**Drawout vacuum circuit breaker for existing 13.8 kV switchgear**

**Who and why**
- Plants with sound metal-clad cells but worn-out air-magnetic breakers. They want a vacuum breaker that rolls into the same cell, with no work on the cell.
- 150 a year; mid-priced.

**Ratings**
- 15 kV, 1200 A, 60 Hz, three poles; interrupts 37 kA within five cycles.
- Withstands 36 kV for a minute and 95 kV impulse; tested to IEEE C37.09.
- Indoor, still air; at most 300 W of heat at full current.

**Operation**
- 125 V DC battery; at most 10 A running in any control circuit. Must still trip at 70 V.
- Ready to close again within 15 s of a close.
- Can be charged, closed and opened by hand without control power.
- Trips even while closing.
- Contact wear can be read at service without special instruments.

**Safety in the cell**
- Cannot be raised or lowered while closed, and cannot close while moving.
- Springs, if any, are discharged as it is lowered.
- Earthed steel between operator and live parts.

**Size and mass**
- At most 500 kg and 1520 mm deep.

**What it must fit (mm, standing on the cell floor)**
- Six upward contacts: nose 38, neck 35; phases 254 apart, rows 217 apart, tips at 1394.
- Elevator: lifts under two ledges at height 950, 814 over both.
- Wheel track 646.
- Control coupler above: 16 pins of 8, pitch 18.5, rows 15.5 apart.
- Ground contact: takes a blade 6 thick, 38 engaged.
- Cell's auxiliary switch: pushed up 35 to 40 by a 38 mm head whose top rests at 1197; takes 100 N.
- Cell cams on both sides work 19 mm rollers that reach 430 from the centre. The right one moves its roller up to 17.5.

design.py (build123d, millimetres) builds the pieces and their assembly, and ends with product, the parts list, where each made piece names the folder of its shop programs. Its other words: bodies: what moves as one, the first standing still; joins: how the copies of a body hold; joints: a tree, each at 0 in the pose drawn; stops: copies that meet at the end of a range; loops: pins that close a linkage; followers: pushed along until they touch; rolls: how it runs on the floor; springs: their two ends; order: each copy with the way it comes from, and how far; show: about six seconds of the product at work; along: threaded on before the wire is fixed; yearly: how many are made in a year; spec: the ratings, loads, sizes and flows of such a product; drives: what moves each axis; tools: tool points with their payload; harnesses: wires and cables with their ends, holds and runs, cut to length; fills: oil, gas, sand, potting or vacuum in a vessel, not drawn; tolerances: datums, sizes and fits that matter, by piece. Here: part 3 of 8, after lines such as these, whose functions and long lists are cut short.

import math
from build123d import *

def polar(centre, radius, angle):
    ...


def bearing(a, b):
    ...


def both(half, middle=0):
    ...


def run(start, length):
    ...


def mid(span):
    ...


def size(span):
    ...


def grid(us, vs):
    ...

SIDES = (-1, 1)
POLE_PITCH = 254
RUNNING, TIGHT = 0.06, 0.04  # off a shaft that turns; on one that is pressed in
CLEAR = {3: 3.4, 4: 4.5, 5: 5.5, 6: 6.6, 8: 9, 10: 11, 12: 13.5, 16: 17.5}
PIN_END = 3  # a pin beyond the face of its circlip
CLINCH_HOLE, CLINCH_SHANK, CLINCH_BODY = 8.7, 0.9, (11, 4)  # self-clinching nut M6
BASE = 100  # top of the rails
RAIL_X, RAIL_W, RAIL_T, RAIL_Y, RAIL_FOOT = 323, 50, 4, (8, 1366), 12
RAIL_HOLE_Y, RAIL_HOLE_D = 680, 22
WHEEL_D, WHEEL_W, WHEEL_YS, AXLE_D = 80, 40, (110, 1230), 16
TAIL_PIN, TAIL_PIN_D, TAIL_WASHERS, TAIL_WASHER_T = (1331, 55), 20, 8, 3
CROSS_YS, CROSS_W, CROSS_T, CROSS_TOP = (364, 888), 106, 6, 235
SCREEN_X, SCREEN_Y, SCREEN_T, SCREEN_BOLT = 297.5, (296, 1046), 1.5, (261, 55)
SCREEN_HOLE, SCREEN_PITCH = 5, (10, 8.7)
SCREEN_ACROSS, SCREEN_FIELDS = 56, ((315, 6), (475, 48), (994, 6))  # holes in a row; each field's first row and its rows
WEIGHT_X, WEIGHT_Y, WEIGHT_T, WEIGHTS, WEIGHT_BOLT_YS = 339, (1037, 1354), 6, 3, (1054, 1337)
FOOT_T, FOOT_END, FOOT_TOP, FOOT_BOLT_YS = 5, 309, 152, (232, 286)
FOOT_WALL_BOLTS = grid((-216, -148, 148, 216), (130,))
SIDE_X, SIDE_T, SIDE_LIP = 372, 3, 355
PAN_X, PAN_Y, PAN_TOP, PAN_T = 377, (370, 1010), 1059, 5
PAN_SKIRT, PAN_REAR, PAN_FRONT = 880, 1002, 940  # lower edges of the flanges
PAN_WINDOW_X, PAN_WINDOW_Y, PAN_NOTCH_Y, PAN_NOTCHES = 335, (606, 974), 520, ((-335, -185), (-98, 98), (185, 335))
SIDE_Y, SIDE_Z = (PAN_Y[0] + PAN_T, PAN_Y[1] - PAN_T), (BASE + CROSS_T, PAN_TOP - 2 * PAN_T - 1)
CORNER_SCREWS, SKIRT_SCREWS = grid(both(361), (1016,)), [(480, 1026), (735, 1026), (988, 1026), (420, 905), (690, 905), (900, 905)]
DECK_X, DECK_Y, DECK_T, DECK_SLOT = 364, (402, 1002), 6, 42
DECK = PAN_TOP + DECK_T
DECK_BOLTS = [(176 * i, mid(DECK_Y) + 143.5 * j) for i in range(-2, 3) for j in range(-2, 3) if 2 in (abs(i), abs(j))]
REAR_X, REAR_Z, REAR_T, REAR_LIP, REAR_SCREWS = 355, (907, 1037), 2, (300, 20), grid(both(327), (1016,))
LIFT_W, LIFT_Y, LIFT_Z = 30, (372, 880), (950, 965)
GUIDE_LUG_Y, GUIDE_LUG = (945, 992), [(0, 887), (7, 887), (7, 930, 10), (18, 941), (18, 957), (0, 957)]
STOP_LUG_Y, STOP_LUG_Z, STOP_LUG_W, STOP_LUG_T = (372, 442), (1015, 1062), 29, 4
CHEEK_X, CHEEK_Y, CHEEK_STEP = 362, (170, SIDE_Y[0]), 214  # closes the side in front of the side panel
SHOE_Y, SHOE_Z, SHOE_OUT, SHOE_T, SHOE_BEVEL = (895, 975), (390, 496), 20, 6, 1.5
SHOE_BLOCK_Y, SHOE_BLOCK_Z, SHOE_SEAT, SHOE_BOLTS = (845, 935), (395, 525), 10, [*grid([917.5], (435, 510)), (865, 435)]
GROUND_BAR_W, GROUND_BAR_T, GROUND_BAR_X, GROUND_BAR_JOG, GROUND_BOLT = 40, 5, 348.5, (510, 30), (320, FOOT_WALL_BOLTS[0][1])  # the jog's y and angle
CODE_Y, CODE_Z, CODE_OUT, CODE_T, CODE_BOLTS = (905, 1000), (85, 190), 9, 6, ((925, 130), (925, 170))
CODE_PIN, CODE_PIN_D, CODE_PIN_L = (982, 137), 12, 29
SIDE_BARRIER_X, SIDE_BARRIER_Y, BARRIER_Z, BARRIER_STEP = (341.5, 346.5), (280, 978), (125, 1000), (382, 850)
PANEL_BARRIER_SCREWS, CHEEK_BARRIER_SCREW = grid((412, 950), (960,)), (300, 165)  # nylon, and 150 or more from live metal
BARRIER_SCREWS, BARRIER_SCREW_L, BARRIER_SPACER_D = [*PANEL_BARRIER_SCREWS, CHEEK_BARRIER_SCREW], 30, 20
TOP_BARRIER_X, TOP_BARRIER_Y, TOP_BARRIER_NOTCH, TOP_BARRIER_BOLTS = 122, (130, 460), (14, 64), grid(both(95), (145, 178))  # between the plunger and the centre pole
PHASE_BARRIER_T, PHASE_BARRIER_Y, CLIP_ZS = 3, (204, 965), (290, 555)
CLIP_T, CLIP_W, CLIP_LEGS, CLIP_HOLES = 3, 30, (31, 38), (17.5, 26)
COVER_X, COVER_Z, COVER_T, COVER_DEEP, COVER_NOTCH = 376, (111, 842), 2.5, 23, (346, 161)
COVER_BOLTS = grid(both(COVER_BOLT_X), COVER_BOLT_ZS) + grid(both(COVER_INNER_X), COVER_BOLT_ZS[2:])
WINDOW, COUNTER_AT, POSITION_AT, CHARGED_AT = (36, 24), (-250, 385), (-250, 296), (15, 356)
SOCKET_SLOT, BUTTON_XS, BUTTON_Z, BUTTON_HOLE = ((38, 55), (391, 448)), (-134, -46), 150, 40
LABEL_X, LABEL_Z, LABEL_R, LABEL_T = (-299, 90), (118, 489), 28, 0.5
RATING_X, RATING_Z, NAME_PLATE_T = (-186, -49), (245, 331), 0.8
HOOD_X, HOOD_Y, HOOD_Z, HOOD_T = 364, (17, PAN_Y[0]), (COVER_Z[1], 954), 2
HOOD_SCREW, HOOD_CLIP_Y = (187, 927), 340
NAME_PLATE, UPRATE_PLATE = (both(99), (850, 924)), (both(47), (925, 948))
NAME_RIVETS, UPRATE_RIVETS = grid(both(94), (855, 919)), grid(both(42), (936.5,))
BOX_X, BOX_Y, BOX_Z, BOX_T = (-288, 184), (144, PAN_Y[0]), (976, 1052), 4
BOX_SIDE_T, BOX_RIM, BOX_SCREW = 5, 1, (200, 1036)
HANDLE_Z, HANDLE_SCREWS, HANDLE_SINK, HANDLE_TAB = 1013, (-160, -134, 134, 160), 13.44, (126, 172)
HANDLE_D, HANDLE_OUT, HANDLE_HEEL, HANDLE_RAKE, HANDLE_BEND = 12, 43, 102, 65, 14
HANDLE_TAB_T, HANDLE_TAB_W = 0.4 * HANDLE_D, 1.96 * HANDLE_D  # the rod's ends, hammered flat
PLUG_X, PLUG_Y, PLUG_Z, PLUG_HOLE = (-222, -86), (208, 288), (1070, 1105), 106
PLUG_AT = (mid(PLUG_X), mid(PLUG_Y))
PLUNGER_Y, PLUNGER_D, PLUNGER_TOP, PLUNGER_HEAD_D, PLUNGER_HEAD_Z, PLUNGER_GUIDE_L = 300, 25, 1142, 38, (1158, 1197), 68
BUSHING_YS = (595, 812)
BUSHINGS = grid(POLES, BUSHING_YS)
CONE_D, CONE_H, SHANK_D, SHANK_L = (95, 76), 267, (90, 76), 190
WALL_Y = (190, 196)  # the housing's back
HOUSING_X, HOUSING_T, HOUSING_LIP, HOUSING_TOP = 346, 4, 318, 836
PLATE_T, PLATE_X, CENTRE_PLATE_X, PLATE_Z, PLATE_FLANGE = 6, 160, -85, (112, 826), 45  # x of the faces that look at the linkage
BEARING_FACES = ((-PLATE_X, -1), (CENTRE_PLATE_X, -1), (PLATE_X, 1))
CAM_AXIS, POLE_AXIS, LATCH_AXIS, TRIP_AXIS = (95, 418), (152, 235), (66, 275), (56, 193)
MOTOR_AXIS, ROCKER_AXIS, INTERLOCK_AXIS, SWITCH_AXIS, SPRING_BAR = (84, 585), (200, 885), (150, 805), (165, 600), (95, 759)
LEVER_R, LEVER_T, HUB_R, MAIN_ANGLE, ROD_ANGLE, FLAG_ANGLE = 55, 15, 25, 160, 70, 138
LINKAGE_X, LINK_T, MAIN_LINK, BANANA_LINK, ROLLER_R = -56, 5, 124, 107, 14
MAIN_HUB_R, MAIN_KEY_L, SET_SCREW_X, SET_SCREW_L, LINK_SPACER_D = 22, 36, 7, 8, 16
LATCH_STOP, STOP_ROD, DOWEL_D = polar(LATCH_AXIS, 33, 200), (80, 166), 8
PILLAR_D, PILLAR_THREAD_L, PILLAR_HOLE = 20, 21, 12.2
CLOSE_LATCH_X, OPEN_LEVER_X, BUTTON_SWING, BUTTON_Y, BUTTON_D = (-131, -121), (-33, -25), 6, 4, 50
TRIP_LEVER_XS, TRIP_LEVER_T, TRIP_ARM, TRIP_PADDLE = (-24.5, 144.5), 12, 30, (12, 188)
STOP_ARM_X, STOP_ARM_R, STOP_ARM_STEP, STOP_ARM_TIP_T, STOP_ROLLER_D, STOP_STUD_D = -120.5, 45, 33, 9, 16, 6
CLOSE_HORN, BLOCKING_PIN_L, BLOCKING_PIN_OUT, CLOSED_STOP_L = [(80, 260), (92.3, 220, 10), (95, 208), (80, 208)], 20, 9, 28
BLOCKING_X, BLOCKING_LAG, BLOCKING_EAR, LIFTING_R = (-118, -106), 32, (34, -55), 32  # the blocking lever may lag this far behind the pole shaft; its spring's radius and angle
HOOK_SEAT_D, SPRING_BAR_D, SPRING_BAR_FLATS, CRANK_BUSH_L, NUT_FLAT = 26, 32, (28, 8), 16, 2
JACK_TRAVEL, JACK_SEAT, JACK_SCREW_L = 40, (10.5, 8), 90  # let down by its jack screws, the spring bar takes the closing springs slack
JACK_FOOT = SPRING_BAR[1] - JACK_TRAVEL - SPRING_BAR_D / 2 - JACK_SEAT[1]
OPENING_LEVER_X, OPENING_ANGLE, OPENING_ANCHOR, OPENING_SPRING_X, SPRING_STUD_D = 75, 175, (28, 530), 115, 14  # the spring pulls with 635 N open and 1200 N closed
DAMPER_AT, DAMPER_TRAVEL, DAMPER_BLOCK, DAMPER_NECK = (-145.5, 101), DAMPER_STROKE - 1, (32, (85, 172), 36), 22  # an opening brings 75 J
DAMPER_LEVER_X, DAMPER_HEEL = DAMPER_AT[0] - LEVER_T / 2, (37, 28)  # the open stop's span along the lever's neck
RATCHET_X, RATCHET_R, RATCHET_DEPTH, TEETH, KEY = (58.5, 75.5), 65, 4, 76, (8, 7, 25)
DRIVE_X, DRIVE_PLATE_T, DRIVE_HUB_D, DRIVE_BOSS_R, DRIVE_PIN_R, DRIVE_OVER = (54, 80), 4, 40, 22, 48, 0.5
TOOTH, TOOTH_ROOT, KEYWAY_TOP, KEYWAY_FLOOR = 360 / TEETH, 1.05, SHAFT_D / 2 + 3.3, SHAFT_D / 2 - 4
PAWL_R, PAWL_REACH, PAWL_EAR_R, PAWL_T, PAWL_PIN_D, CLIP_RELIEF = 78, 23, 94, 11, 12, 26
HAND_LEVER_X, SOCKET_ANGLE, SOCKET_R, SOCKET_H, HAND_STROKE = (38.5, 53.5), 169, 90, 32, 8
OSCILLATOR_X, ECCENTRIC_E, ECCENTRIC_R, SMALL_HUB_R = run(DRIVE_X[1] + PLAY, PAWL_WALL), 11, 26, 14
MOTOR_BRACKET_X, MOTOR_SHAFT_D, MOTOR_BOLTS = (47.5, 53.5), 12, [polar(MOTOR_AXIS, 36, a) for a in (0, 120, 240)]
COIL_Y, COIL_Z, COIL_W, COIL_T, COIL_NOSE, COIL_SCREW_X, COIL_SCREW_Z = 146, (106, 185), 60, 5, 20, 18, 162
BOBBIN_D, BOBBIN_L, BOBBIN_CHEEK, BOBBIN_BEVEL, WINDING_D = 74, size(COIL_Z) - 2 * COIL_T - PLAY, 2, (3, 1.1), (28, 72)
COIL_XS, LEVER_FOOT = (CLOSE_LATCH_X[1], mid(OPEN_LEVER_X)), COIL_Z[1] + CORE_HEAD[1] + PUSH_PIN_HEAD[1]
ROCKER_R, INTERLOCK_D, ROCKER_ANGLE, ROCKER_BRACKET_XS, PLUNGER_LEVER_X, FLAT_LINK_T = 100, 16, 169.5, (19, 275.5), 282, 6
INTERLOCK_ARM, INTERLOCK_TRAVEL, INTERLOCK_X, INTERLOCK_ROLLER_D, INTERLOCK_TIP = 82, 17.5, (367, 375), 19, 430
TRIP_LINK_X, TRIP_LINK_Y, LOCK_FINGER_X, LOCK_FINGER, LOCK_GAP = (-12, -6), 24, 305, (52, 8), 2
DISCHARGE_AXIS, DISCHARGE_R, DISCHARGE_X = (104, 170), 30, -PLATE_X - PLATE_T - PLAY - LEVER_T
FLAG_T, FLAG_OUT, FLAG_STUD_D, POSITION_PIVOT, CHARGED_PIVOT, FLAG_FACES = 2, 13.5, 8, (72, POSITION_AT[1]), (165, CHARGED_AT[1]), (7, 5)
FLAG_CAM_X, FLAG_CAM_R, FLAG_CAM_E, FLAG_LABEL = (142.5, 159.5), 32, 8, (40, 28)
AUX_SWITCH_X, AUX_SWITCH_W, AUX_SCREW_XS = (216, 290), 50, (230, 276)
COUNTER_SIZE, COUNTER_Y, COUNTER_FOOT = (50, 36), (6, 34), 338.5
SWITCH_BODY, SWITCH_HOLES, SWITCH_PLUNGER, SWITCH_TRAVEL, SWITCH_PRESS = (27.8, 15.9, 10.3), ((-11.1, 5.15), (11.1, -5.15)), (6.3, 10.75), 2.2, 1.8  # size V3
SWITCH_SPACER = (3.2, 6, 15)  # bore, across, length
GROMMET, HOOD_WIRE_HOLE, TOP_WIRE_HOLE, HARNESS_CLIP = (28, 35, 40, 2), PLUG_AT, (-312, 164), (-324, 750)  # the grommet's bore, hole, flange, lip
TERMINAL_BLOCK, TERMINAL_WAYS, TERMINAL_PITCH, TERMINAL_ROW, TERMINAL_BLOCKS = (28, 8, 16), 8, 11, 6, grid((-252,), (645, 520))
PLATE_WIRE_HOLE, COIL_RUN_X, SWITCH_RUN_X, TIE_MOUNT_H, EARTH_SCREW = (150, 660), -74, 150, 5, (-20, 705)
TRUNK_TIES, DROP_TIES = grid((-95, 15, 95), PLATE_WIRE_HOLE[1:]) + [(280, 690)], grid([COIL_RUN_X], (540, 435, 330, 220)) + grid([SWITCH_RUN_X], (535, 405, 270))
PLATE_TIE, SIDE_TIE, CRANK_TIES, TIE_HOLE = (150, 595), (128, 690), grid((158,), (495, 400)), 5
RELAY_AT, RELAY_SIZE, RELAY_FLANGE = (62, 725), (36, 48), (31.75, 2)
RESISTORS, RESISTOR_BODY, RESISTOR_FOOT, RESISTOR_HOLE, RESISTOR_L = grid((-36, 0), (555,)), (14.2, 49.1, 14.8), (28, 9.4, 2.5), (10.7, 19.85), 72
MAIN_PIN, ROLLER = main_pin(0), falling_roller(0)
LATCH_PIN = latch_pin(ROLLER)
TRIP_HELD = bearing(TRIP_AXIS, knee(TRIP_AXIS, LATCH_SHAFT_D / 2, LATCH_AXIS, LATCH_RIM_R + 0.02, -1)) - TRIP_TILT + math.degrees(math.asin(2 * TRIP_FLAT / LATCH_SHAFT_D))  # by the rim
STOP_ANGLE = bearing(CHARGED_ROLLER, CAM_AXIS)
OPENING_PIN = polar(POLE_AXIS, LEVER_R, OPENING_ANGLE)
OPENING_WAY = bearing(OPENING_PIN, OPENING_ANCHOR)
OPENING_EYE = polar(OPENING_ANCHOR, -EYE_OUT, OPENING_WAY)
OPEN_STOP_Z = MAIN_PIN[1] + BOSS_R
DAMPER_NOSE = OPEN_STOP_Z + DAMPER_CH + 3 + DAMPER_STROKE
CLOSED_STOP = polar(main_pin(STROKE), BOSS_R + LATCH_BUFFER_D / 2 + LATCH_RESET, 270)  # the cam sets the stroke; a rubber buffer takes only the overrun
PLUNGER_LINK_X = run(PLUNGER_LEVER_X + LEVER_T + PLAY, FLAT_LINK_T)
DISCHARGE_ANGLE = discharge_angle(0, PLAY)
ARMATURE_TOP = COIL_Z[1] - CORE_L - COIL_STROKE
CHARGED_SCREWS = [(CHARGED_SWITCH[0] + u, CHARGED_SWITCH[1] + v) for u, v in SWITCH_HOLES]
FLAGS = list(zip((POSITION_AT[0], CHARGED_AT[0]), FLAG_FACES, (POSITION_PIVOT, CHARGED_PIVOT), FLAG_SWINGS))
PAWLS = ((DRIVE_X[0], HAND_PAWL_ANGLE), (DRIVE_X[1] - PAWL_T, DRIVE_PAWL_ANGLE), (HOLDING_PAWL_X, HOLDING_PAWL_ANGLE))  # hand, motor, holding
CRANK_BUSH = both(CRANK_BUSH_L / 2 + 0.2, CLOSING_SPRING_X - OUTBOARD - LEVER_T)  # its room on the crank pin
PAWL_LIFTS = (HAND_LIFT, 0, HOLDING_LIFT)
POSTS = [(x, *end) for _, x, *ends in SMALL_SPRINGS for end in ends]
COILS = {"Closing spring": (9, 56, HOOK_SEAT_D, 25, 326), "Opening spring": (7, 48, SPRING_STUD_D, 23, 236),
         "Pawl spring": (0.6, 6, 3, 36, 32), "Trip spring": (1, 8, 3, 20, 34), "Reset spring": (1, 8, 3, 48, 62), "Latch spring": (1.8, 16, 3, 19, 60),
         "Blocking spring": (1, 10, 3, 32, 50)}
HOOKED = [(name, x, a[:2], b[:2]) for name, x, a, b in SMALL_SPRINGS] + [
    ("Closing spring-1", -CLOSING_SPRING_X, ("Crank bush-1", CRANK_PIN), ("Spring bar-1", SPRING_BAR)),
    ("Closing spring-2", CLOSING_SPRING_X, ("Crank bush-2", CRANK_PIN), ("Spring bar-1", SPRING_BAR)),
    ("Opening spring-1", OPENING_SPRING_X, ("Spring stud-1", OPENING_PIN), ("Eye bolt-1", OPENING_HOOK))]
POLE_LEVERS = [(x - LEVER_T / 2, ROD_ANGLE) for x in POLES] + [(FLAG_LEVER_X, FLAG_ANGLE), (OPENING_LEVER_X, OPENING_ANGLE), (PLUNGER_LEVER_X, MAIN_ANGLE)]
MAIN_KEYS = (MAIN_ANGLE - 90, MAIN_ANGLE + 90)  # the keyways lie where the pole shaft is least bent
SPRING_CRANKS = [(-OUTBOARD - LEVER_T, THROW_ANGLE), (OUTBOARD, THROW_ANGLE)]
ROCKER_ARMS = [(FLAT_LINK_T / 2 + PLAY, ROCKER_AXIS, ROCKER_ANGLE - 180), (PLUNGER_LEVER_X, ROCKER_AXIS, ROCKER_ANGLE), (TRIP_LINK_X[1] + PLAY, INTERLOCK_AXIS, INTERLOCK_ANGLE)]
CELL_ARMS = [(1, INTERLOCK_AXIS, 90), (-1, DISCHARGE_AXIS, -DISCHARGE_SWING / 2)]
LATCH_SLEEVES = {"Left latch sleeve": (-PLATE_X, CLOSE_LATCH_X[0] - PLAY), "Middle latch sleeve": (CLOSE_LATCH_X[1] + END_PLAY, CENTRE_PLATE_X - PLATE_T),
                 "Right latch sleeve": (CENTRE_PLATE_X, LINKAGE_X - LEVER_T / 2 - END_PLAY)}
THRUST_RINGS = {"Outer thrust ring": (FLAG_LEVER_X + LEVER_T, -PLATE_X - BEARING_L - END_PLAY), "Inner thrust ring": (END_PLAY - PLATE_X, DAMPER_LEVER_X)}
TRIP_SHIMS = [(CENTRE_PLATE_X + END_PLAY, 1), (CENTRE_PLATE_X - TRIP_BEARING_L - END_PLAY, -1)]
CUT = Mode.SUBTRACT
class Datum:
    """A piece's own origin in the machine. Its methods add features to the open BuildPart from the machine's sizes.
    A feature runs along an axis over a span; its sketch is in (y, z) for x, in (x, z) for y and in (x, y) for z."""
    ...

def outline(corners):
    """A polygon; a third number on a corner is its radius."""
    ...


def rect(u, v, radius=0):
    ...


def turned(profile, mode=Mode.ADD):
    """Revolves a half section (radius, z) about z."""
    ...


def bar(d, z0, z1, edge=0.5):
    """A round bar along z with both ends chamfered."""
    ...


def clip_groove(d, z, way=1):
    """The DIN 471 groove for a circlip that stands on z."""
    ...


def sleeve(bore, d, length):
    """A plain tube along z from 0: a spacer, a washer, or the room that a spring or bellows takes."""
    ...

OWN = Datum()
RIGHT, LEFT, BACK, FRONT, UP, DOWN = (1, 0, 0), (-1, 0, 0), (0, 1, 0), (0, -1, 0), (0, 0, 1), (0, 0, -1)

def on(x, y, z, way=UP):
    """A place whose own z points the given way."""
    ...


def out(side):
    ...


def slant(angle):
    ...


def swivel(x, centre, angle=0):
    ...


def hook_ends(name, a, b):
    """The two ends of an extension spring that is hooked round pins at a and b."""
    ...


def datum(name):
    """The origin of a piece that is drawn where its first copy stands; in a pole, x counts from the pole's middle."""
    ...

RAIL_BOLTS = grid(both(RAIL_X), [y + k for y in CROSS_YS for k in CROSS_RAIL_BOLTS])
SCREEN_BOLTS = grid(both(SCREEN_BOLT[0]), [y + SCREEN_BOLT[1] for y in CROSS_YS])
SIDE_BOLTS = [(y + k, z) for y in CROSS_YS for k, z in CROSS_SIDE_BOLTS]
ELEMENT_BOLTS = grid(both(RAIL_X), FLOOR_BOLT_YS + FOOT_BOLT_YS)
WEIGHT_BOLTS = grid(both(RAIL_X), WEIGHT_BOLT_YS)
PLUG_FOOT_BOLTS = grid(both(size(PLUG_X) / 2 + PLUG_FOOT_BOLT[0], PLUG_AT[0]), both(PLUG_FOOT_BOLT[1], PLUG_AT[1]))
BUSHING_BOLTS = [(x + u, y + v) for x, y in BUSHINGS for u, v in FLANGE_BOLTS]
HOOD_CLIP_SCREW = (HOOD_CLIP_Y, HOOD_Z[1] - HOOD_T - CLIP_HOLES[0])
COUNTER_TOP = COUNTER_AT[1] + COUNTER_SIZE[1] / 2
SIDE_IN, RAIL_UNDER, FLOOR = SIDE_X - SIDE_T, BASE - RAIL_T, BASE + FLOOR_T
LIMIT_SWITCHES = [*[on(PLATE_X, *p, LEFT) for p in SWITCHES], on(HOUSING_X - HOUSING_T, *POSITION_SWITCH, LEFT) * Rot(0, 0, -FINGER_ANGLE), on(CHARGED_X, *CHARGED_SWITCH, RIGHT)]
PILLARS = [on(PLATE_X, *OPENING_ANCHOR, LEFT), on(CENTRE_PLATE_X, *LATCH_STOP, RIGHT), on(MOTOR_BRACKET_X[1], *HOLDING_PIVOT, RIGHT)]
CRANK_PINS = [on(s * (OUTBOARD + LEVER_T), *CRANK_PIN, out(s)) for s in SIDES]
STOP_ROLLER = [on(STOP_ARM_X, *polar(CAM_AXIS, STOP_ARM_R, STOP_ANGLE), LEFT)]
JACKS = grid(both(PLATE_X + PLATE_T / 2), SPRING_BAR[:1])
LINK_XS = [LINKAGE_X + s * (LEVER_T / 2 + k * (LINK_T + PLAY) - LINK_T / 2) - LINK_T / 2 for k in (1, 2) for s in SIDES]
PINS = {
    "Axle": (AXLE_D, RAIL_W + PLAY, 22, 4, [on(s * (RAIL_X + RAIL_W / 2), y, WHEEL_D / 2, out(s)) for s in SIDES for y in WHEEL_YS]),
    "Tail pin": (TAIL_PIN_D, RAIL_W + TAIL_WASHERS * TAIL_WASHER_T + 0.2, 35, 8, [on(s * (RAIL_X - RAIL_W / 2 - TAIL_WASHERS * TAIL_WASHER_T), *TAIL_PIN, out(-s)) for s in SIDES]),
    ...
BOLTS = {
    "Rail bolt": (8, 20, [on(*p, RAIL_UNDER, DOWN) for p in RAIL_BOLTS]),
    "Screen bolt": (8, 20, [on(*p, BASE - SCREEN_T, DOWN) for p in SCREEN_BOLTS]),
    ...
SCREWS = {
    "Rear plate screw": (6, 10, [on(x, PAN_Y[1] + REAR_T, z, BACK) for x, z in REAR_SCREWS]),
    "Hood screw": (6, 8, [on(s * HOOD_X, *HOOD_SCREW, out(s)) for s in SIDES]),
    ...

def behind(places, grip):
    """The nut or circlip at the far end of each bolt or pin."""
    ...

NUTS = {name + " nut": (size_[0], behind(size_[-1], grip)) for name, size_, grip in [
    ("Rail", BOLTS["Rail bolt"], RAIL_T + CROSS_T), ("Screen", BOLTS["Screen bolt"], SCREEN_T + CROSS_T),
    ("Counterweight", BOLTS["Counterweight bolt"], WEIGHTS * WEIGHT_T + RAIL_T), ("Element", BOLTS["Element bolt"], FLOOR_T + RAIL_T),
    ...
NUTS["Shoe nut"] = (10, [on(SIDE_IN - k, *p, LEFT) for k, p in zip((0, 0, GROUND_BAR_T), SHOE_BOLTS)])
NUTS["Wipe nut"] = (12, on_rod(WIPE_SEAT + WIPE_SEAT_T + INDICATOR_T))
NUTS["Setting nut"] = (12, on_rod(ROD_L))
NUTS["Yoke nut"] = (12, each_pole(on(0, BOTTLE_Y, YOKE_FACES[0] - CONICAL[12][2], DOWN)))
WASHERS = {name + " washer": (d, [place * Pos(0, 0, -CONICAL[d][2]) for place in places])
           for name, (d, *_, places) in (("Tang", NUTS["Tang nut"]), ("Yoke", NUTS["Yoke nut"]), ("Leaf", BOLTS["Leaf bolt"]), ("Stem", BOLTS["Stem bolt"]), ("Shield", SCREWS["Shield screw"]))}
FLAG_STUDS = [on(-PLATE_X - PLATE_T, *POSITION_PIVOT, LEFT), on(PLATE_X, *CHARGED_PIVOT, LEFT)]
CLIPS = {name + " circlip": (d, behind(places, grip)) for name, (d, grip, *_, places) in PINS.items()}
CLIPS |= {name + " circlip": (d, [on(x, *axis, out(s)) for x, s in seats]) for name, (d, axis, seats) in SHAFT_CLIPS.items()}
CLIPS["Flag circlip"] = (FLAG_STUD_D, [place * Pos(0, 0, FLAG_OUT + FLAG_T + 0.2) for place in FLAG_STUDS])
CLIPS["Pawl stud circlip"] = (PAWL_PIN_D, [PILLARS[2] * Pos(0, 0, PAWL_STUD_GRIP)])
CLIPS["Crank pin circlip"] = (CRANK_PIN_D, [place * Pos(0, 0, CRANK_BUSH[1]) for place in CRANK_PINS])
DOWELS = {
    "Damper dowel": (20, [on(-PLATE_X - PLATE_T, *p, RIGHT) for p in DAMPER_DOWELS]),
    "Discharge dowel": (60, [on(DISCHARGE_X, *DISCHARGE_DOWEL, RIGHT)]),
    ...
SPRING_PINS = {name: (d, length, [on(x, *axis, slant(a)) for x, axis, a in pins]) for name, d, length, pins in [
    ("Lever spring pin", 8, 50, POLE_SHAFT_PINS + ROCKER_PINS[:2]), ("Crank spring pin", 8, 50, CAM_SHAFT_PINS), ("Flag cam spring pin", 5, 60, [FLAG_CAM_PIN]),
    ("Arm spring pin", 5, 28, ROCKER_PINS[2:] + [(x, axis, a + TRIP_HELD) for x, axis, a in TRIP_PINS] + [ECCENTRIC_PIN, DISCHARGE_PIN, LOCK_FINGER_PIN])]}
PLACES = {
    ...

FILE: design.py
    "Bearing housing": [on(x, *axis, out(s)) for axis in (CAM_AXIS, POLE_AXIS) for x, s in BEARING_FACES],
    **dict.fromkeys(("Trip bearing housing", "Trip bearing cup", "Trip bearing needles"), [on(x, *TRIP_AXIS, out(s)) for x, s in BEARING_FACES[1:]]),
    "Cam shaft": [Pos(0, *CAM_AXIS)],
    "Closing cam": [Pos(LINKAGE_X, *CAM_AXIS)],
    "Spring crank": [swivel(x, CAM_AXIS, a) for x, a in SPRING_CRANKS],
    "Crank pin": CRANK_PINS,
    "Crank bush": [place * Pos(0, 0, mid(CRANK_BUSH)) for place in CRANK_PINS],
    "Spring bar": [on(0, *SPRING_BAR, RIGHT)],
    "Jack screw": [on(*p, JACK_FOOT + JACK_SCREW_L) for p in JACKS],
    "Jack nut": [on(*p, SPRING_BAR[1] + SPRING_BAR_D / 2 - NUT_FLAT) for p in JACKS],
    "Stop arm": [swivel(STOP_ARM_X, CAM_AXIS, STOP_ANGLE)],
    "Stop roller": STOP_ROLLER,
    "Ratchet wheel": [Pos(RATCHET_X[0], *CAM_AXIS)],
    "Left drive plate": [Pos(DRIVE_X[0], *CAM_AXIS)],
    "Right drive plate": [Pos(DRIVE_X[1], *CAM_AXIS)],
    "Drive key": [Pos(mid(DRIVE_X), CAM_AXIS[0], CAM_AXIS[1] + KEYWAY_FLOOR)],
    "Pawl stud": PILLARS[2:],
    "Pawl": [swivel(x, polar(CAM_AXIS, PAWL_R, a), a + lift) for (x, a), lift in zip(PAWLS, PAWL_LIFTS)],
    "Hand lever": [Pos(HAND_LEVER_X[0], *CAM_AXIS)],
    "Oscillator": [Pos(OSCILLATOR_X[0], *CAM_AXIS)],
    "Motor bracket": [Pos(MOTOR_BRACKET_X[0], *MOTOR_AXIS)],
    "Motor case": [on(MOTOR_BRACKET_X[0], *MOTOR_AXIS, RIGHT)],
    "Motor eccentric": [Pos(OSCILLATOR_X[0], *MOTOR_AXIS)],
    "Pole shaft": [Pos(0, *POLE_AXIS)],
    **{name: [on(span[0], *POLE_AXIS, RIGHT)] for name, span in THRUST_RINGS.items()},
    "Pole lever": [swivel(x, POLE_AXIS, a) for x, a in POLE_LEVERS],
    "Damper lever": [swivel(DAMPER_LEVER_X, POLE_AXIS, MAIN_ANGLE)],
    "Closed stop": [on(-PLATE_X - PLATE_T, *CLOSED_STOP, RIGHT)],
    "Stop buffer": [on(DAMPER_LEVER_X, *CLOSED_STOP, RIGHT)],
    "Blocking lever": [swivel(BLOCKING_X[0], POLE_AXIS, MAIN_ANGLE)],
    "Blocking pin": [on(BLOCKING_X[0] - BLOCKING_PIN_OUT + BLOCKING_PIN_L, *MAIN_PIN, LEFT)],
    "Main lever": [swivel(LINKAGE_X, POLE_AXIS, MAIN_ANGLE) * Rot(0, 90 - 90 * s, 0) for s in SIDES],
    "Main key": [swivel(LINKAGE_X, POLE_AXIS, a) * Pos(0, 0, KEYWAY_FLOOR) for a in MAIN_KEYS],
    "Main set screw": [on(x, *polar(POLE_AXIS, KEYWAY_FLOOR + KEY[1] + SET_SCREW_L, MAIN_ANGLE + 180), slant(MAIN_ANGLE + 180)) for x in both(SET_SCREW_X, LINKAGE_X)],
    "Main link": [swivel(x, MAIN_PIN, bearing(MAIN_PIN, ROLLER)) for x in LINK_XS[:2]],
    "Banana link": [swivel(x, LATCH_PIN, bearing(LATCH_PIN, ROLLER)) for x in LINK_XS[2:]],
    "Link spacer": [on(x, *p, RIGHT) for x, p in grid(LINK_XS[:2], [LATCH_PIN]) + grid([LINKAGE_X - LEVER_T / 2 + k * LINK_T for k in range(3)], [MAIN_PIN])],
    **dict.fromkeys(("Main roller", "Roller bush"), [on(LINKAGE_X - LEVER_T / 2, *ROLLER, RIGHT)]),
    "Grease nipple": behind(PINS["Roller pin"][-1], PINS["Roller pin"][1] + PIN_END),
    "Latch shaft": [on(0, *LATCH_AXIS, RIGHT)],
    **{name: [on(span[0], *LATCH_AXIS, RIGHT)] for name, span in LATCH_SLEEVES.items()},
    "Trip latch": [Pos(LINKAGE_X, *LATCH_AXIS)],
    "Trip shaft": [swivel(0, TRIP_AXIS, TRIP_HELD)],
    "Trip shim ring": [on(x, *TRIP_AXIS, out(s)) for x, s in TRIP_SHIMS],
    "Trip lever": [swivel(TRIP_LEVER_XS[0], TRIP_AXIS, TRIP_HELD), swivel(TRIP_LEVER_XS[1] + TRIP_LEVER_T, TRIP_AXIS, TRIP_HELD) * Rot(0, 0, 180)],
    "Close latch": [Pos(CLOSE_LATCH_X[0], *LATCH_AXIS)],
    "Open lever": [Pos(OPEN_LEVER_X[0], *LATCH_AXIS)],
    "Close button": [Pos(BUTTON_XS[0], BUTTON_Y, BUTTON_Z)],
    "Open button": [Pos(BUTTON_XS[1], BUTTON_Y, BUTTON_Z)],
    "Stop rod": [on(0, *STOP_ROD, RIGHT)],
    "Coil frame": [Pos(x, COIL_Y, COIL_Z[0]) for x in COIL_XS],
    "Coil bobbin": [Pos(x, COIL_Y, COIL_Z[0] + COIL_T) for x in COIL_XS],
    "Coil winding": [Pos(x, COIL_Y, COIL_Z[0] + COIL_T + BOBBIN_CHEEK) for x in COIL_XS],
    "Coil core": [Pos(x, COIL_Y, COIL_Z[1]) for x in COIL_XS],
    "Coil plunger": [Pos(x, COIL_Y, ARMATURE_TOP) for x in COIL_XS],
    "Push pin": [Pos(x, COIL_Y, LEVER_FOOT) for x in COIL_XS],
    "Spring stud": [on(OPENING_LEVER_X + LEVER_T, *OPENING_PIN, RIGHT)],
    "Spring anchor": [PILLARS[0] * Rot(0, 0, -OPENING_WAY)],
    "Eye bolt": [on(OPENING_SPRING_X, *OPENING_EYE, slant(OPENING_WAY + 180))],
    "Eye bolt nut": [on(OPENING_SPRING_X, *polar(OPENING_ANCHOR, PILLAR_D / 2 - NUT_FLAT, a), slant(a)) for a in (OPENING_WAY + 180, OPENING_WAY)],
    "Latch stop": PILLARS[1:2],
    "Latch buffer": [on(LINKAGE_X - LEVER_T / 2, *LATCH_STOP, RIGHT)],
    "Lever buffer": [on(mid(lever) - LEVER_T / 2, *POLE_AXIS, RIGHT) for lever in (CLOSE_LATCH_X, OPEN_LEVER_X)],
    "Damper block": [Pos(*DAMPER_AT, OPEN_STOP_Z)],
    "Damper body": [on(*DAMPER_AT, DAMPER_NOSE - DAMPER_TRAVEL, DOWN)],
    "Damper rod": [on(*DAMPER_AT, DAMPER_NOSE, DOWN)],
    "Damper nut": [on(*DAMPER_AT, OPEN_STOP_Z + DAMPER_BLOCK[2])],
    "Plunger link": [Pos(PLUNGER_LINK_X[0], *MAIN_PIN)],
    "Rocker shaft": [Pos(0, *ROCKER_AXIS)],
    "Rocker arm": [swivel(*arm) for arm in ROCKER_ARMS[:2]],
    "Interlock lever": [swivel(*ROCKER_ARMS[2])],
    "Left rocker bracket": [Pos(ROCKER_BRACKET_XS[0], *ROCKER_AXIS)],
    "Right rocker bracket": [Pos(ROCKER_BRACKET_XS[1] + PLATE_T, *ROCKER_AXIS)],
    "Interlock shaft": [Pos(0, *INTERLOCK_AXIS)],
    "Lock finger": [Pos(LOCK_FINGER_X, *INTERLOCK_AXIS)],
    "Discharge shaft": [Pos(0, *DISCHARGE_AXIS)],
    "Discharge lever": [swivel(DISCHARGE_X, DISCHARGE_AXIS, DISCHARGE_ANGLE)],
    "Interlock collar": [on(s * INTERLOCK_X[0], *axis, out(-s)) for s, axis, _ in CELL_ARMS],
    "Interlock arm": [swivel(min(s * x for x in INTERLOCK_X), axis, a) for s, axis, a in CELL_ARMS],
    "Interlock roller": [on(s * INTERLOCK_X[1], *polar(axis, INTERLOCK_ARM, a), out(s)) for s, axis, a in CELL_ARMS],
    "Trip link": [Pos(TRIP_LINK_X[0], *TRIP_AXIS)],
    "Flag stud": FLAG_STUDS,
    "Position flag": [Pos(-PLATE_X - PLATE_T - FLAG_OUT, *POSITION_PIVOT)],
    "Spring flag": [Pos(PLATE_X - FLAG_OUT, *CHARGED_PIVOT)],
    "Flag cam": [Pos(FLAG_CAM_X[0], *CAM_AXIS)],
    **{name + " label": [on(x, *polar(pivot, pivot[0] - y, 180 + k * swing), slant(180 + k * swing))]
       for names, (x, y, pivot, swing) in zip((("Open", "Closed"), ("Discharged", "Charged")), FLAGS) for k, name in enumerate(names)},
    "Counter shelf": [Pos(COUNTER_AT[0], mid(COUNTER_Y), COUNTER_TOP)],
    "Counter case": [Pos(COUNTER_AT[0], mid(COUNTER_Y), COUNTER_TOP)],

    "Counter stem": [Pos(COUNTER_AT[0], mid(COUNTER_Y), COUNTER_FOOT)],
    "Auxiliary switch case": [Pos(AUX_SWITCH_X[1], *SWITCH_AXIS)],
    "Limit switch body": LIMIT_SWITCHES,
    "Limit switch plunger": [switch * Pos(0, -pressed, 0) for switch, pressed in zip(LIMIT_SWITCHES, (0, 0, SWITCH_PRESS, 0))],
    "Nut plate": [switch * Pos(0, 0, -grip) for switch, grip in zip(LIMIT_SWITCHES, (PLATE_T, PLATE_T, HOUSING_T, PLATE_T + SWITCH_SPACER[2]))],
    "Switch spacer": [on(PLATE_X + PLATE_T, *p, RIGHT) for p in CHARGED_SCREWS],
    "Hood grommet": [on(*HOOD_WIRE_HOLE, HOOD_Z[1])],
    "Housing grommet": [on(*TOP_WIRE_HOLE, HOUSING_TOP)],
    "Plate grommet": [on(s * (PLATE_X + PLATE_T), *PLATE_WIRE_HOLE, out(s)) for s in SIDES],
    "Earth lock washer": [on(EARTH_SCREW[0], WALL_Y[0], EARTH_SCREW[1], FRONT)],
    "Tie mount": [on(x, WALL_Y[0], z, FRONT) * Rot(0, 0, turn) for ties, turn in ((TRUNK_TIES, 90), (DROP_TIES, 0)) for x, z in ties]
    + [on(s * (PLATE_X + PLATE_T), *PLATE_TIE, out(s)) for s in SIDES] + [on(HOUSING_X - HOUSING_T, *SIDE_TIE, LEFT) * Rot(0, 0, 90)]
    + [on(PLATE_X + PLATE_T, *p, RIGHT) for p in CRANK_TIES],
    "Anti pump relay": [on(RELAY_AT[0], WALL_Y[0], RELAY_AT[1], FRONT)],
    "Coil resistor": [on(x, WALL_Y[0], z, FRONT) for x, z in RESISTORS],
    "Harness clip": [on(HARNESS_CLIP[0], WALL_Y[0], HARNESS_CLIP[1], FRONT)],
    "Terminal block": [on(x, WALL_Y[0], z, FRONT) for x, z in TERMINAL_BLOCKS],
}
PLACES |= {"Bearing cup": PLACES["Bearing housing"], "Bearing needles": PLACES["Bearing housing"], "Motor shaft": PLACES["Motor case"], "Auxiliary switch rotor": PLACES["Auxiliary switch case"]}
PLACES |= {name: row[-1] for table in (PINS, BOLTS, SCREWS, NUTS, WASHERS, CLIPS, DOWELS, SPRING_PINS) for name, row in table.items()}
POST_LENGTHS = {"Short spring post": 16, "Spring post": 25, "Long spring post": 30, "Interlock spring post": 35}
PLACES |= {name: [on(x, *p, out(s)) for x, _, p, s, length in POSTS if length == long] for name, long in POST_LENGTHS.items()}
PLACES |= {kind: [on(x, *hook_ends(name, a[1], b[1])[0], slant(bearing(a[1], b[1]))) * Rot(0, 0, 90) for name, x, a, b in HOOKED if name.startswith(kind)] for kind in COILS}


# ---------------------------------------------------------------- truck and frame

def make_rail():
    o, (left, right), top = datum("Rail"), both(RAIL_W / 2, -RAIL_X), (RAIL_UNDER, BASE)
    with BuildPart() as piece:
        o.fold("y", RAIL_Y, [(right, RAIL_FOOT), (right, BASE), (left, BASE), (left, RAIL_FOOT)], RAIL_T)
        o.holes("z", top, [p for p in RAIL_BOLTS + ELEMENT_BOLTS + WEIGHT_BOLTS if p[0] < 0], CLEAR[8])
        o.holes("z", top, [(-RAIL_X, RAIL_HOLE_Y)], RAIL_HOLE_D)
        o.holes("x", (left, right), grid(WHEEL_YS, [WHEEL_D / 2]), AXLE_D)
        o.holes("x", (left, right), [TAIL_PIN], TAIL_PIN_D)
    return piece.part


def make_wheel():
    half, rim = WHEEL_W / 2, WHEEL_D / 2
    side = [(AXLE_D / 2, half), (15, half), (15, half - 2), (rim, half - 2, 3)]
    with BuildPart() as piece:
        turned(side + [(r, -z, *edge) for r, z, *edge in side[::-1]])
    return piece.part


def headed_pin(name):
    """The origin is under the head."""
    d, grip, head_d, head_h, _ = PINS[name]
    with BuildPart() as piece:
        bar(d - RUNNING, -grip - PIN_END, 1)
        bar(head_d, 0, head_h, 0.4)
        clip_groove(d, -grip, -1)
    return piece.part


def make_axle():
    return headed_pin("Axle")


def make_tail_pin():
    return headed_pin("Tail pin")


def make_cross_member():
    o, front, web = datum("Cross member"), CROSS_YS[0], run(BASE, CROSS_T)
    with BuildPart() as piece:
        o.fold("y", (front + 20, front + CROSS_W), [(-SIDE_IN, CROSS_TOP), (-SIDE_IN, BASE), (SIDE_IN, BASE), (SIDE_IN, CROSS_TOP)], CROSS_T, 8)
        o.block(both(SIDE_LIP - 1), run(front, 20), web)
        o.holes("z", web, [p for p in RAIL_BOLTS + SCREEN_BOLTS if p[1] < CROSS_YS[1]], CLEAR[8])
        o.holes("x", both(SIDE_IN), SIDE_BOLTS[:2], CLEAR[8])
        o.holes("x", run(-SIDE_IN, CROSS_T), [(y - size(CROSS_YS), z) for y, z in CODE_BOLTS], 8)
    return piece.part


def make_floor_screen():
    """Perforated between the cross members, with plain lands under them."""
    o, (pitch, row) = datum("Floor screen"), SCREEN_PITCH
    spots = [((i + j % 2 / 2 - SCREEN_ACROSS / 2 + 0.25) * pitch, y + j * row) for y, rows in SCREEN_FIELDS for j in range(rows) for i in range(SCREEN_ACROSS)]
    holes = [Wire.make_circle(d / 2, Plane((*p, 0))) for points, d in ((spots, SCREEN_HOLE), (SCREEN_BOLTS, CLEAR[8])) for p in points]
    sheet = Face(outline(rect(both(SCREEN_X), SCREEN_Y)).wire(), holes)
    with BuildPart() as piece:
        o.push("z", (BASE - SCREEN_T, BASE), sheet)
    return piece.part


def make_counterweight():
    o = datum("Counterweight")
    with BuildPart() as piece:
        o.pad("z", run(BASE, WEIGHT_T), rect(both(WEIGHT_X), WEIGHT_Y, 2))
        o.holes("z", run(BASE, WEIGHT_T), WEIGHT_BOLTS, CLEAR[8])
    return piece.part


def make_foot_angle():
    o = datum("Foot angle")
    with BuildPart() as piece:
        o.fold("x", both(HOUSING_X), [(WALL_Y[1], FOOT_TOP), (WALL_Y[1], BASE), (FOOT_END, BASE)], FOOT_T)
        o.holes("z", run(BASE, FOOT_T), grid(both(RAIL_X), FOOT_BOLT_YS), CLEAR[8])
        o.holes("y", run(WALL_Y[1], FOOT_T), FOOT_WALL_BOLTS + [GROUND_BOLT], CLEAR[8])
    return piece.part


def side_panel(name, s, bolts, thread):
    o, web = datum(name), (s * SIDE_IN, s * SIDE_X)
    path = [(s * SIDE_LIP, SIDE_Y[0]), (s * SIDE_X, SIDE_Y[0]), (s * SIDE_X, SIDE_Y[1]), (s * SIDE_LIP, SIDE_Y[1])]
    with BuildPart() as piece:
        o.fold("z", SIDE_Z, path[::s], SIDE_T)
        o.holes("x", web, SIDE_BOLTS, CLEAR[8])
        o.holes("x", web, SKIRT_SCREWS, CLINCH_HOLE)
        o.holes("x", web, PANEL_BARRIER_SCREWS, 6)
        o.holes("x", web, bolts, CLEAR[thread])
        o.holes("y", SIDE_Y, CORNER_SCREWS, 6)
        o.holes("y", (SIDE_Y[1] - SIDE_T, SIDE_Y[1]), [(x, SIDE_Z[0] + 28) for x, _ in CORNER_SCREWS], 6)
    return piece.part


def make_left_side_panel():
    return side_panel("Left side panel", -1, CODE_BOLTS, 8)


def make_right_side_panel():
    return side_panel("Right side panel", 1, SHOE_BOLTS, 10)


def make_cheek():
    o, sheet, low = datum("Cheek"), run(-CHEEK_X, SIDE_T), HOOD_Z[1] - 3 * HOOD_T
    with BuildPart() as piece:
        o.pad("x", sheet, [(CHEEK_Y[0], SIDE_Z[0]), (CHEEK_Y[1], SIDE_Z[0]), (CHEEK_Y[1], HOOD_Z[1]), (CHEEK_STEP, HOOD_Z[1]), (CHEEK_STEP, low), (CHEEK_Y[0], low)])
        o.holes("x", sheet, [HOOD_SCREW, CHEEK_BARRIER_SCREW], 6)
        o.holes("x", sheet, [HOOD_CLIP_SCREW], CLEAR[6])
    return piece.part


def make_top_pan():
    o, (front, rear), bend, top = datum("Top pan"), PAN_Y, 2 * PAN_T, (PAN_TOP - PAN_T, PAN_TOP)
    ears = PAN_TOP - bend - 1
    with BuildPart() as piece:
        o.fold("y", (front + bend, rear - bend), [(PAN_X, PAN_SKIRT), (PAN_X, PAN_TOP), (-PAN_X, PAN_TOP), (-PAN_X, PAN_SKIRT)], PAN_T)
        o.fold("x", both(PAN_X - bend), [(rear, PAN_REAR), (rear, PAN_TOP), (front, PAN_TOP), (front, PAN_REAR)], PAN_T)
        for s in SIDES:
            o.block((s * SIDE_X, s * PAN_X), PAN_Y, (PAN_SKIRT, ears))
        for y, low in ((front, HOOD_Z[1] + 1), (rear - PAN_T, PAN_REAR)):
            o.block(both(SIDE_X - 2), run(y, PAN_T), (low, ears))
        o.block(both(SIDE_LIP + 2), run(front, PAN_T), (PAN_FRONT, PAN_REAR))
        o.block(both(PAN_WINDOW_X), PAN_WINDOW_Y, top, CUT)
        for notch in PAN_NOTCHES:
            o.block(notch, (PAN_NOTCH_Y, PAN_WINDOW_Y[0]), top, CUT)
        o.holes("z", top, DECK_BOLTS, 8)
        o.holes("x", both(PAN_X), SKIRT_SCREWS, CLEAR[6])
        o.holes("y", PAN_Y, CORNER_SCREWS, CLEAR[6])
        o.holes("y", (rear - PAN_T, rear), REAR_SCREWS, 6)
    return piece.part


def make_deck():
    """The slots keep the steel from closing a ring round any one phase."""
    o, plate = datum("Deck"), (PAN_TOP, DECK)
    with BuildPart() as piece:
        o.pad("z", plate, rect(both(DECK_X), DECK_Y, 2))
        o.holes("z", plate, BUSHINGS, SHANK_D[0] + 4)
        for y in BUSHING_YS:
            o.block(both(POLE_PITCH), both(DECK_SLOT / 2, y), plate, CUT)
        o.holes("z", plate, BUSHING_BOLTS, CLEAR[10])
        o.holes("z", plate, DECK_BOLTS, CLEAR[8])
    return piece.part


def make_rear_plate():
    o, sheet = datum("Rear plate"), run(PAN_Y[1], REAR_T)
    with BuildPart() as piece:
        o.fold("x", both(REAR_LIP[0]), [(sheet[1] - REAR_LIP[1], REAR_Z[0]), (sheet[1], REAR_Z[0]), (sheet[1], REAR_Z[1])], REAR_T)
        o.block(both(REAR_X), sheet, (REAR_Z[0] + 2 * REAR_T + 1, REAR_Z[1]))
        o.holes("y", sheet, REAR_SCREWS, CLEAR[6])
    return piece.part


def make_lift_rail():
    """Rests on the cell's elevator."""
    with BuildPart() as piece:
        OWN.block(both(LIFT_W / 2), (0, size(LIFT_Y)), (0, size(LIFT_Z)))
    return piece.part


def make_guide_lug():
    with BuildPart() as piece:
        Datum(z=GUIDE_LUG[0][1]).pad("y", both(size(GUIDE_LUG_Y) / 2), GUIDE_LUG)
    return piece.part


def make_stop_lug():
    with BuildPart() as piece:
        datum("Stop lug").fold("y", STOP_LUG_Y, [(PAN_X + STOP_LUG_W, STOP_LUG_Z[1]), (PAN_X, STOP_LUG_Z[1]), (PAN_X, STOP_LUG_Z[0])], STOP_LUG_T)
    return piece.part


def flat(name, t, corners, *holes):
    """A plate square to x; holes are (centres, diameter)."""
    o = datum(name)
    with BuildPart() as piece:
        o.pad("x", run(o.origin.X, t), corners)
        for centres, d in holes:
            o.holes("x", run(o.origin.X, t), centres, d)
    return piece.part


def make_shoe_block():
    o, thick = datum("Shoe block"), run(SIDE_X, SHOE_OUT)
    with BuildPart() as piece:
        o.block(thick, SHOE_BLOCK_Y, SHOE_BLOCK_Z)
        o.holes("x", thick, SHOE_BOLTS, CLEAR[10])
        o.holes("x", (SIDE_X + SHOE_SEAT, thick[1]), SHOE_BOLTS[1:], 26)
    return piece.part


def make_ground_shoe():
    """The rear 40 mm stand free for the cell's sprung ground contacts, which the bevelled top enters as the breaker is lifted."""
    o, blade = datum("Ground shoe"), run(SIDE_X + SHOE_OUT, SHOE_T)
    with BuildPart() as piece:
        o.block(blade, SHOE_Y, SHOE_Z)
        chamfer(piece.edges().group_by(Axis.Z)[-1], SHOE_BEVEL)
        o.holes("x", blade, SHOE_BOLTS[:1], CLEAR[10])
    return piece.part


def ground_bar_path():
    """The bar's inner face, from under the shoe past the cross member and the side panel's lip to the housing."""
    inner, foot, (y, angle) = SIDE_IN - GROUND_BAR_T, WALL_Y[1] + FOOT_T + GROUND_BAR_T, GROUND_BAR_JOG
    return [(inner, SHOE_BOLTS[2][0]), (inner, y), (GROUND_BAR_X, y - (inner - GROUND_BAR_X) / math.tan(math.radians(angle))),
            (GROUND_BAR_X, foot), (GROUND_BOLT[0] - 15, foot)]


def make_ground_bar():
    """It drops from the shoe behind the pole and runs along the floor, far under the live metal."""
    o, (y, z), (low, high) = datum("Ground bar"), SHOE_BOLTS[2], both(GROUND_BAR_W / 2, GROUND_BOLT[1])
    front, rear = both(GROUND_BAR_W / 2, y)
    with BuildPart() as piece:
        o.fold("z", (low, high), ground_bar_path(), GROUND_BAR_T)
        o.pad("x", run(SIDE_IN, -GROUND_BAR_T), [(rear, low), (rear, z + 15), (front, z + 15), (front, high, 10), (front - 20, high), (front - 20, low)])
        o.holes("x", (GROUND_BAR_X, SIDE_IN), [SHOE_BOLTS[2], SIDE_BOLTS[0]], CLEAR[10])  # the second clears a side bolt's tip
        o.holes("y", run(WALL_Y[1] + FOOT_T, GROUND_BAR_T), [GROUND_BOLT], CLEAR[8])
    return piece.part


def make_code_plate():
    return flat("Code plate", CODE_T, rect(CODE_Y, CODE_Z, 2), (CODE_BOLTS, CLEAR[8]), ([CODE_PIN], 10))


def make_code_spacer():
    return sleeve(CLEAR[8], 18, CODE_OUT)


def make_code_pin():
    with BuildPart() as piece:
        bar(CODE_PIN_D, 0, CODE_PIN_L)
        bar(10 + TIGHT, -CODE_T, 1)
    return piece.part


def barrier(y):
    return [(y[0], BARRIER_Z[0]), (y[1], BARRIER_Z[0]), (y[1], BARRIER_Z[1]), (BARRIER_STEP[0], BARRIER_Z[1]), (*BARRIER_STEP, 8), (y[0], BARRIER_STEP[1])]


def make_side_barrier():
    return flat("Side barrier", size(SIDE_BARRIER_X), barrier(SIDE_BARRIER_Y), (BARRIER_SCREWS, CLEAR[6]))


def make_barrier_spacer():
    return sleeve(CLEAR[6], BARRIER_SPACER_D, SIDE_IN - SIDE_BARRIER_X[1])


def make_cheek_spacer():
    return sleeve(CLEAR[6], BARRIER_SPACER_D, CHEEK_X - SIDE_T - SIDE_BARRIER_X[1])


def make_top_barrier():
    o, sheet = datum("Top barrier"), run(HOUSING_TOP, PHASE_BARRIER_T)
    with BuildPart() as piece:
        o.block(both(TOP_BARRIER_X), TOP_BARRIER_Y, sheet)
        o.pad("z", sheet, rect(TOP_BARRIER_NOTCH, (0, WALL_Y[1]), 4), CUT)
        o.holes("z", sheet, TOP_BARRIER_BOLTS, CLEAR[6])
    return piece.part


def make_phase_barrier():
    return flat("Phase barrier", PHASE_BARRIER_T, barrier(PHASE_BARRIER_Y), (grid([WALL_Y[1] + CLIP_HOLES[1]], CLIP_ZS), CLEAR[6]))


def make_angle_clip():
    with BuildPart() as piece:
        OWN.fold("z", both(CLIP_W / 2), [(0, CLIP_LEGS[1]), (0, 0), (CLIP_LEGS[0], 0)], CLIP_T)
        OWN.holes("y", (0, CLIP_T), [(CLIP_HOLES[0], 0)], CLEAR[6])
        OWN.holes("x", (0, CLIP_T), [(CLIP_HOLES[1], 0)], CLEAR[6])
    return piece.part


# ---------------------------------------------------------------- cover, hood, plug and plunger

def panel_openings(o, span):
    for x, z in (COUNTER_AT, POSITION_AT, CHARGED_AT):
        o.pad("y", span, rect(both(WINDOW[0] / 2, x), both(WINDOW[1] / 2, z)), CUT)
    o.pad("y", span, rect(*SOCKET_SLOT), CUT)
    o.holes("y", span, grid(BUTTON_XS, [BUTTON_Z]), BUTTON_HOLE)


def make_front_cover():
    o, face, bend = datum("Front cover"), (0, COVER_T), 2 * COVER_T
    with BuildPart() as piece:
        o.fold("z", (COVER_NOTCH[1], COVER_Z[1] - bend), [(-COVER_X, COVER_DEEP), (-COVER_X, 0), (COVER_X, 0), (COVER_X, COVER_DEEP)], COVER_T)
        o.fold("x", both(COVER_X - bend), [(COVER_DEEP, COVER_Z[1]), (0, COVER_Z[1]), (0, COVER_NOTCH[1])], COVER_T)
        o.block(both(COVER_NOTCH[0]), face, (COVER_Z[0], COVER_NOTCH[1]))
        o.holes("y", face, COVER_BOLTS, 10)
        panel_openings(o, face)
    return piece.part


def make_panel_label():
    o = datum("Panel label")
    with BuildPart() as piece:
        o.pad("y", (-LABEL_T, 0), rect(LABEL_X, LABEL_Z, LABEL_R))
        panel_openings(o, (-LABEL_T, 0))
    return piece.part


def data_plate(name, x, z, rivets=()):
    o = datum(name)
    sheet = (o.origin.Y - NAME_PLATE_T, o.origin.Y)
    with BuildPart() as piece:
        o.pad("y", sheet, rect(x, z, 2))
        if rivets:
            o.holes("y", sheet, rivets, CLEAR[3])
    return piece.part


def make_rating_plate():
    return data_plate("Rating plate", RATING_X, RATING_Z)


def make_name_plate():
    return data_plate("Name plate", *NAME_PLATE, NAME_RIVETS)


def make_uprate_plate():
    return data_plate("Uprate plate", *UPRATE_PLATE, UPRATE_RIVETS)


def make_hood():
    o, (low, top), bend, step = datum("Hood"), HOOD_Z, 2 * HOOD_T, CHEEK_STEP - 1
    sheet = (top - HOOD_T, top)
    with BuildPart() as piece:
        o.fold("y", (HOOD_Y[0] + bend, step), [(HOOD_X, low), (HOOD_X, top), (-HOOD_X, top), (-HOOD_X, low)], HOOD_T)
        o.fold("x", both(HOOD_X - bend), [(step, top), (HOOD_Y[0], top), (HOOD_Y[0], low)], HOOD_T)
        o.block(both(HOOD_X), run(HOOD_Y[0], HOOD_T), (low, top - bend - 1))
        o.block(both(CHEEK_X - SIDE_T - 1.5), (step, HOOD_Y[1]), sheet)
        o.arms("z", sheet, [(0, y, PLUNGER_D / 2 + 2.5) for y in (PLUNGER_Y, HOOD_Y[1])], mode=CUT)  # the hood slides on past the plunger
        o.holes("z", sheet, [HOOD_WIRE_HOLE], GROMMET[1])
        o.holes("x", both(HOOD_X), [HOOD_SCREW], CLEAR[6])
        o.holes("y", run(HOOD_Y[0], HOOD_T), NAME_RIVETS + UPRATE_RIVETS, 3)
    return piece.part


def make_plug_box():
    o, (low, top) = datum("Plug box"), BOX_Z
    with BuildPart() as piece:
        o.fold("x", (BOX_X[0] + BOX_SIDE_T, BOX_X[1] - BOX_SIDE_T), [(BOX_Y[1], top), (BOX_Y[0], top), (BOX_Y[0], low)], BOX_T)
        o.holes("z", (top - BOX_T, top), [PLUG_AT], PLUG_HOLE)
        o.holes("z", (top - BOX_T, top), PLUG_FOOT_BOLTS, CLEAR[8])
        o.holes("z", (top - BOX_T, top), [(0, PLUNGER_Y)], 32.2)
        o.holes("y", run(BOX_Y[0], BOX_T), grid(HANDLE_SCREWS, [HANDLE_Z]), 6)
    return piece.part


def make_box_side():
    return flat("Box side", BOX_SIDE_T, rect((BOX_Y[0] - BOX_RIM, BOX_Y[1]), (BOX_Z[0], BOX_Z[1] + BOX_RIM)), ([BOX_SCREW], 6))


def make_handle():
    r = HANDLE_D / 2
    knee_x = HANDLE_HEEL - (HANDLE_OUT - r) / math.tan(math.radians(HANDLE_RAKE))
    half = [(HANDLE_TAB[0] - 1.2 * HANDLE_D, -r), (HANDLE_HEEL, -r), (knee_x, -HANDLE_OUT)]
    with BuildPart() as piece:
        OWN.block(HANDLE_TAB, (-HANDLE_TAB_T, 0), both(HANDLE_TAB_W / 2))
        with BuildSketch(Plane.YZ.offset(HANDLE_TAB[0])):
            Polygon(*[p[:2] for p in rect((-HANDLE_TAB_T, 0), both(HANDLE_TAB_W / 2))], align=None)
        with BuildSketch(Plane.YZ.offset(half[0][0])):
            with BuildLine():
                for k in range(4):
                    CenterArc((-r, 0), r, 225 + 90 * k, 90)
            make_face()
        loft(ruled=True)
        mirror(about=Plane.YZ)
        with BuildLine() as bow:
            FilletPolyline(*half, *[(-x, y) for x, y in half[::-1]], radius=HANDLE_BEND)
        with BuildSketch(Plane(bow.line @ 0, z_dir=bow.line % 0)):
            Circle(r)
        sweep(path=bow.line)
        with Locations(*[on(x, -HANDLE_TAB_T, 0, FRONT) for x in HANDLE_SCREWS]):
            CounterSinkHole(CLEAR[6] / 2, HANDLE_SINK / 2, HANDLE_TAB_T, 90)
    return piece.part
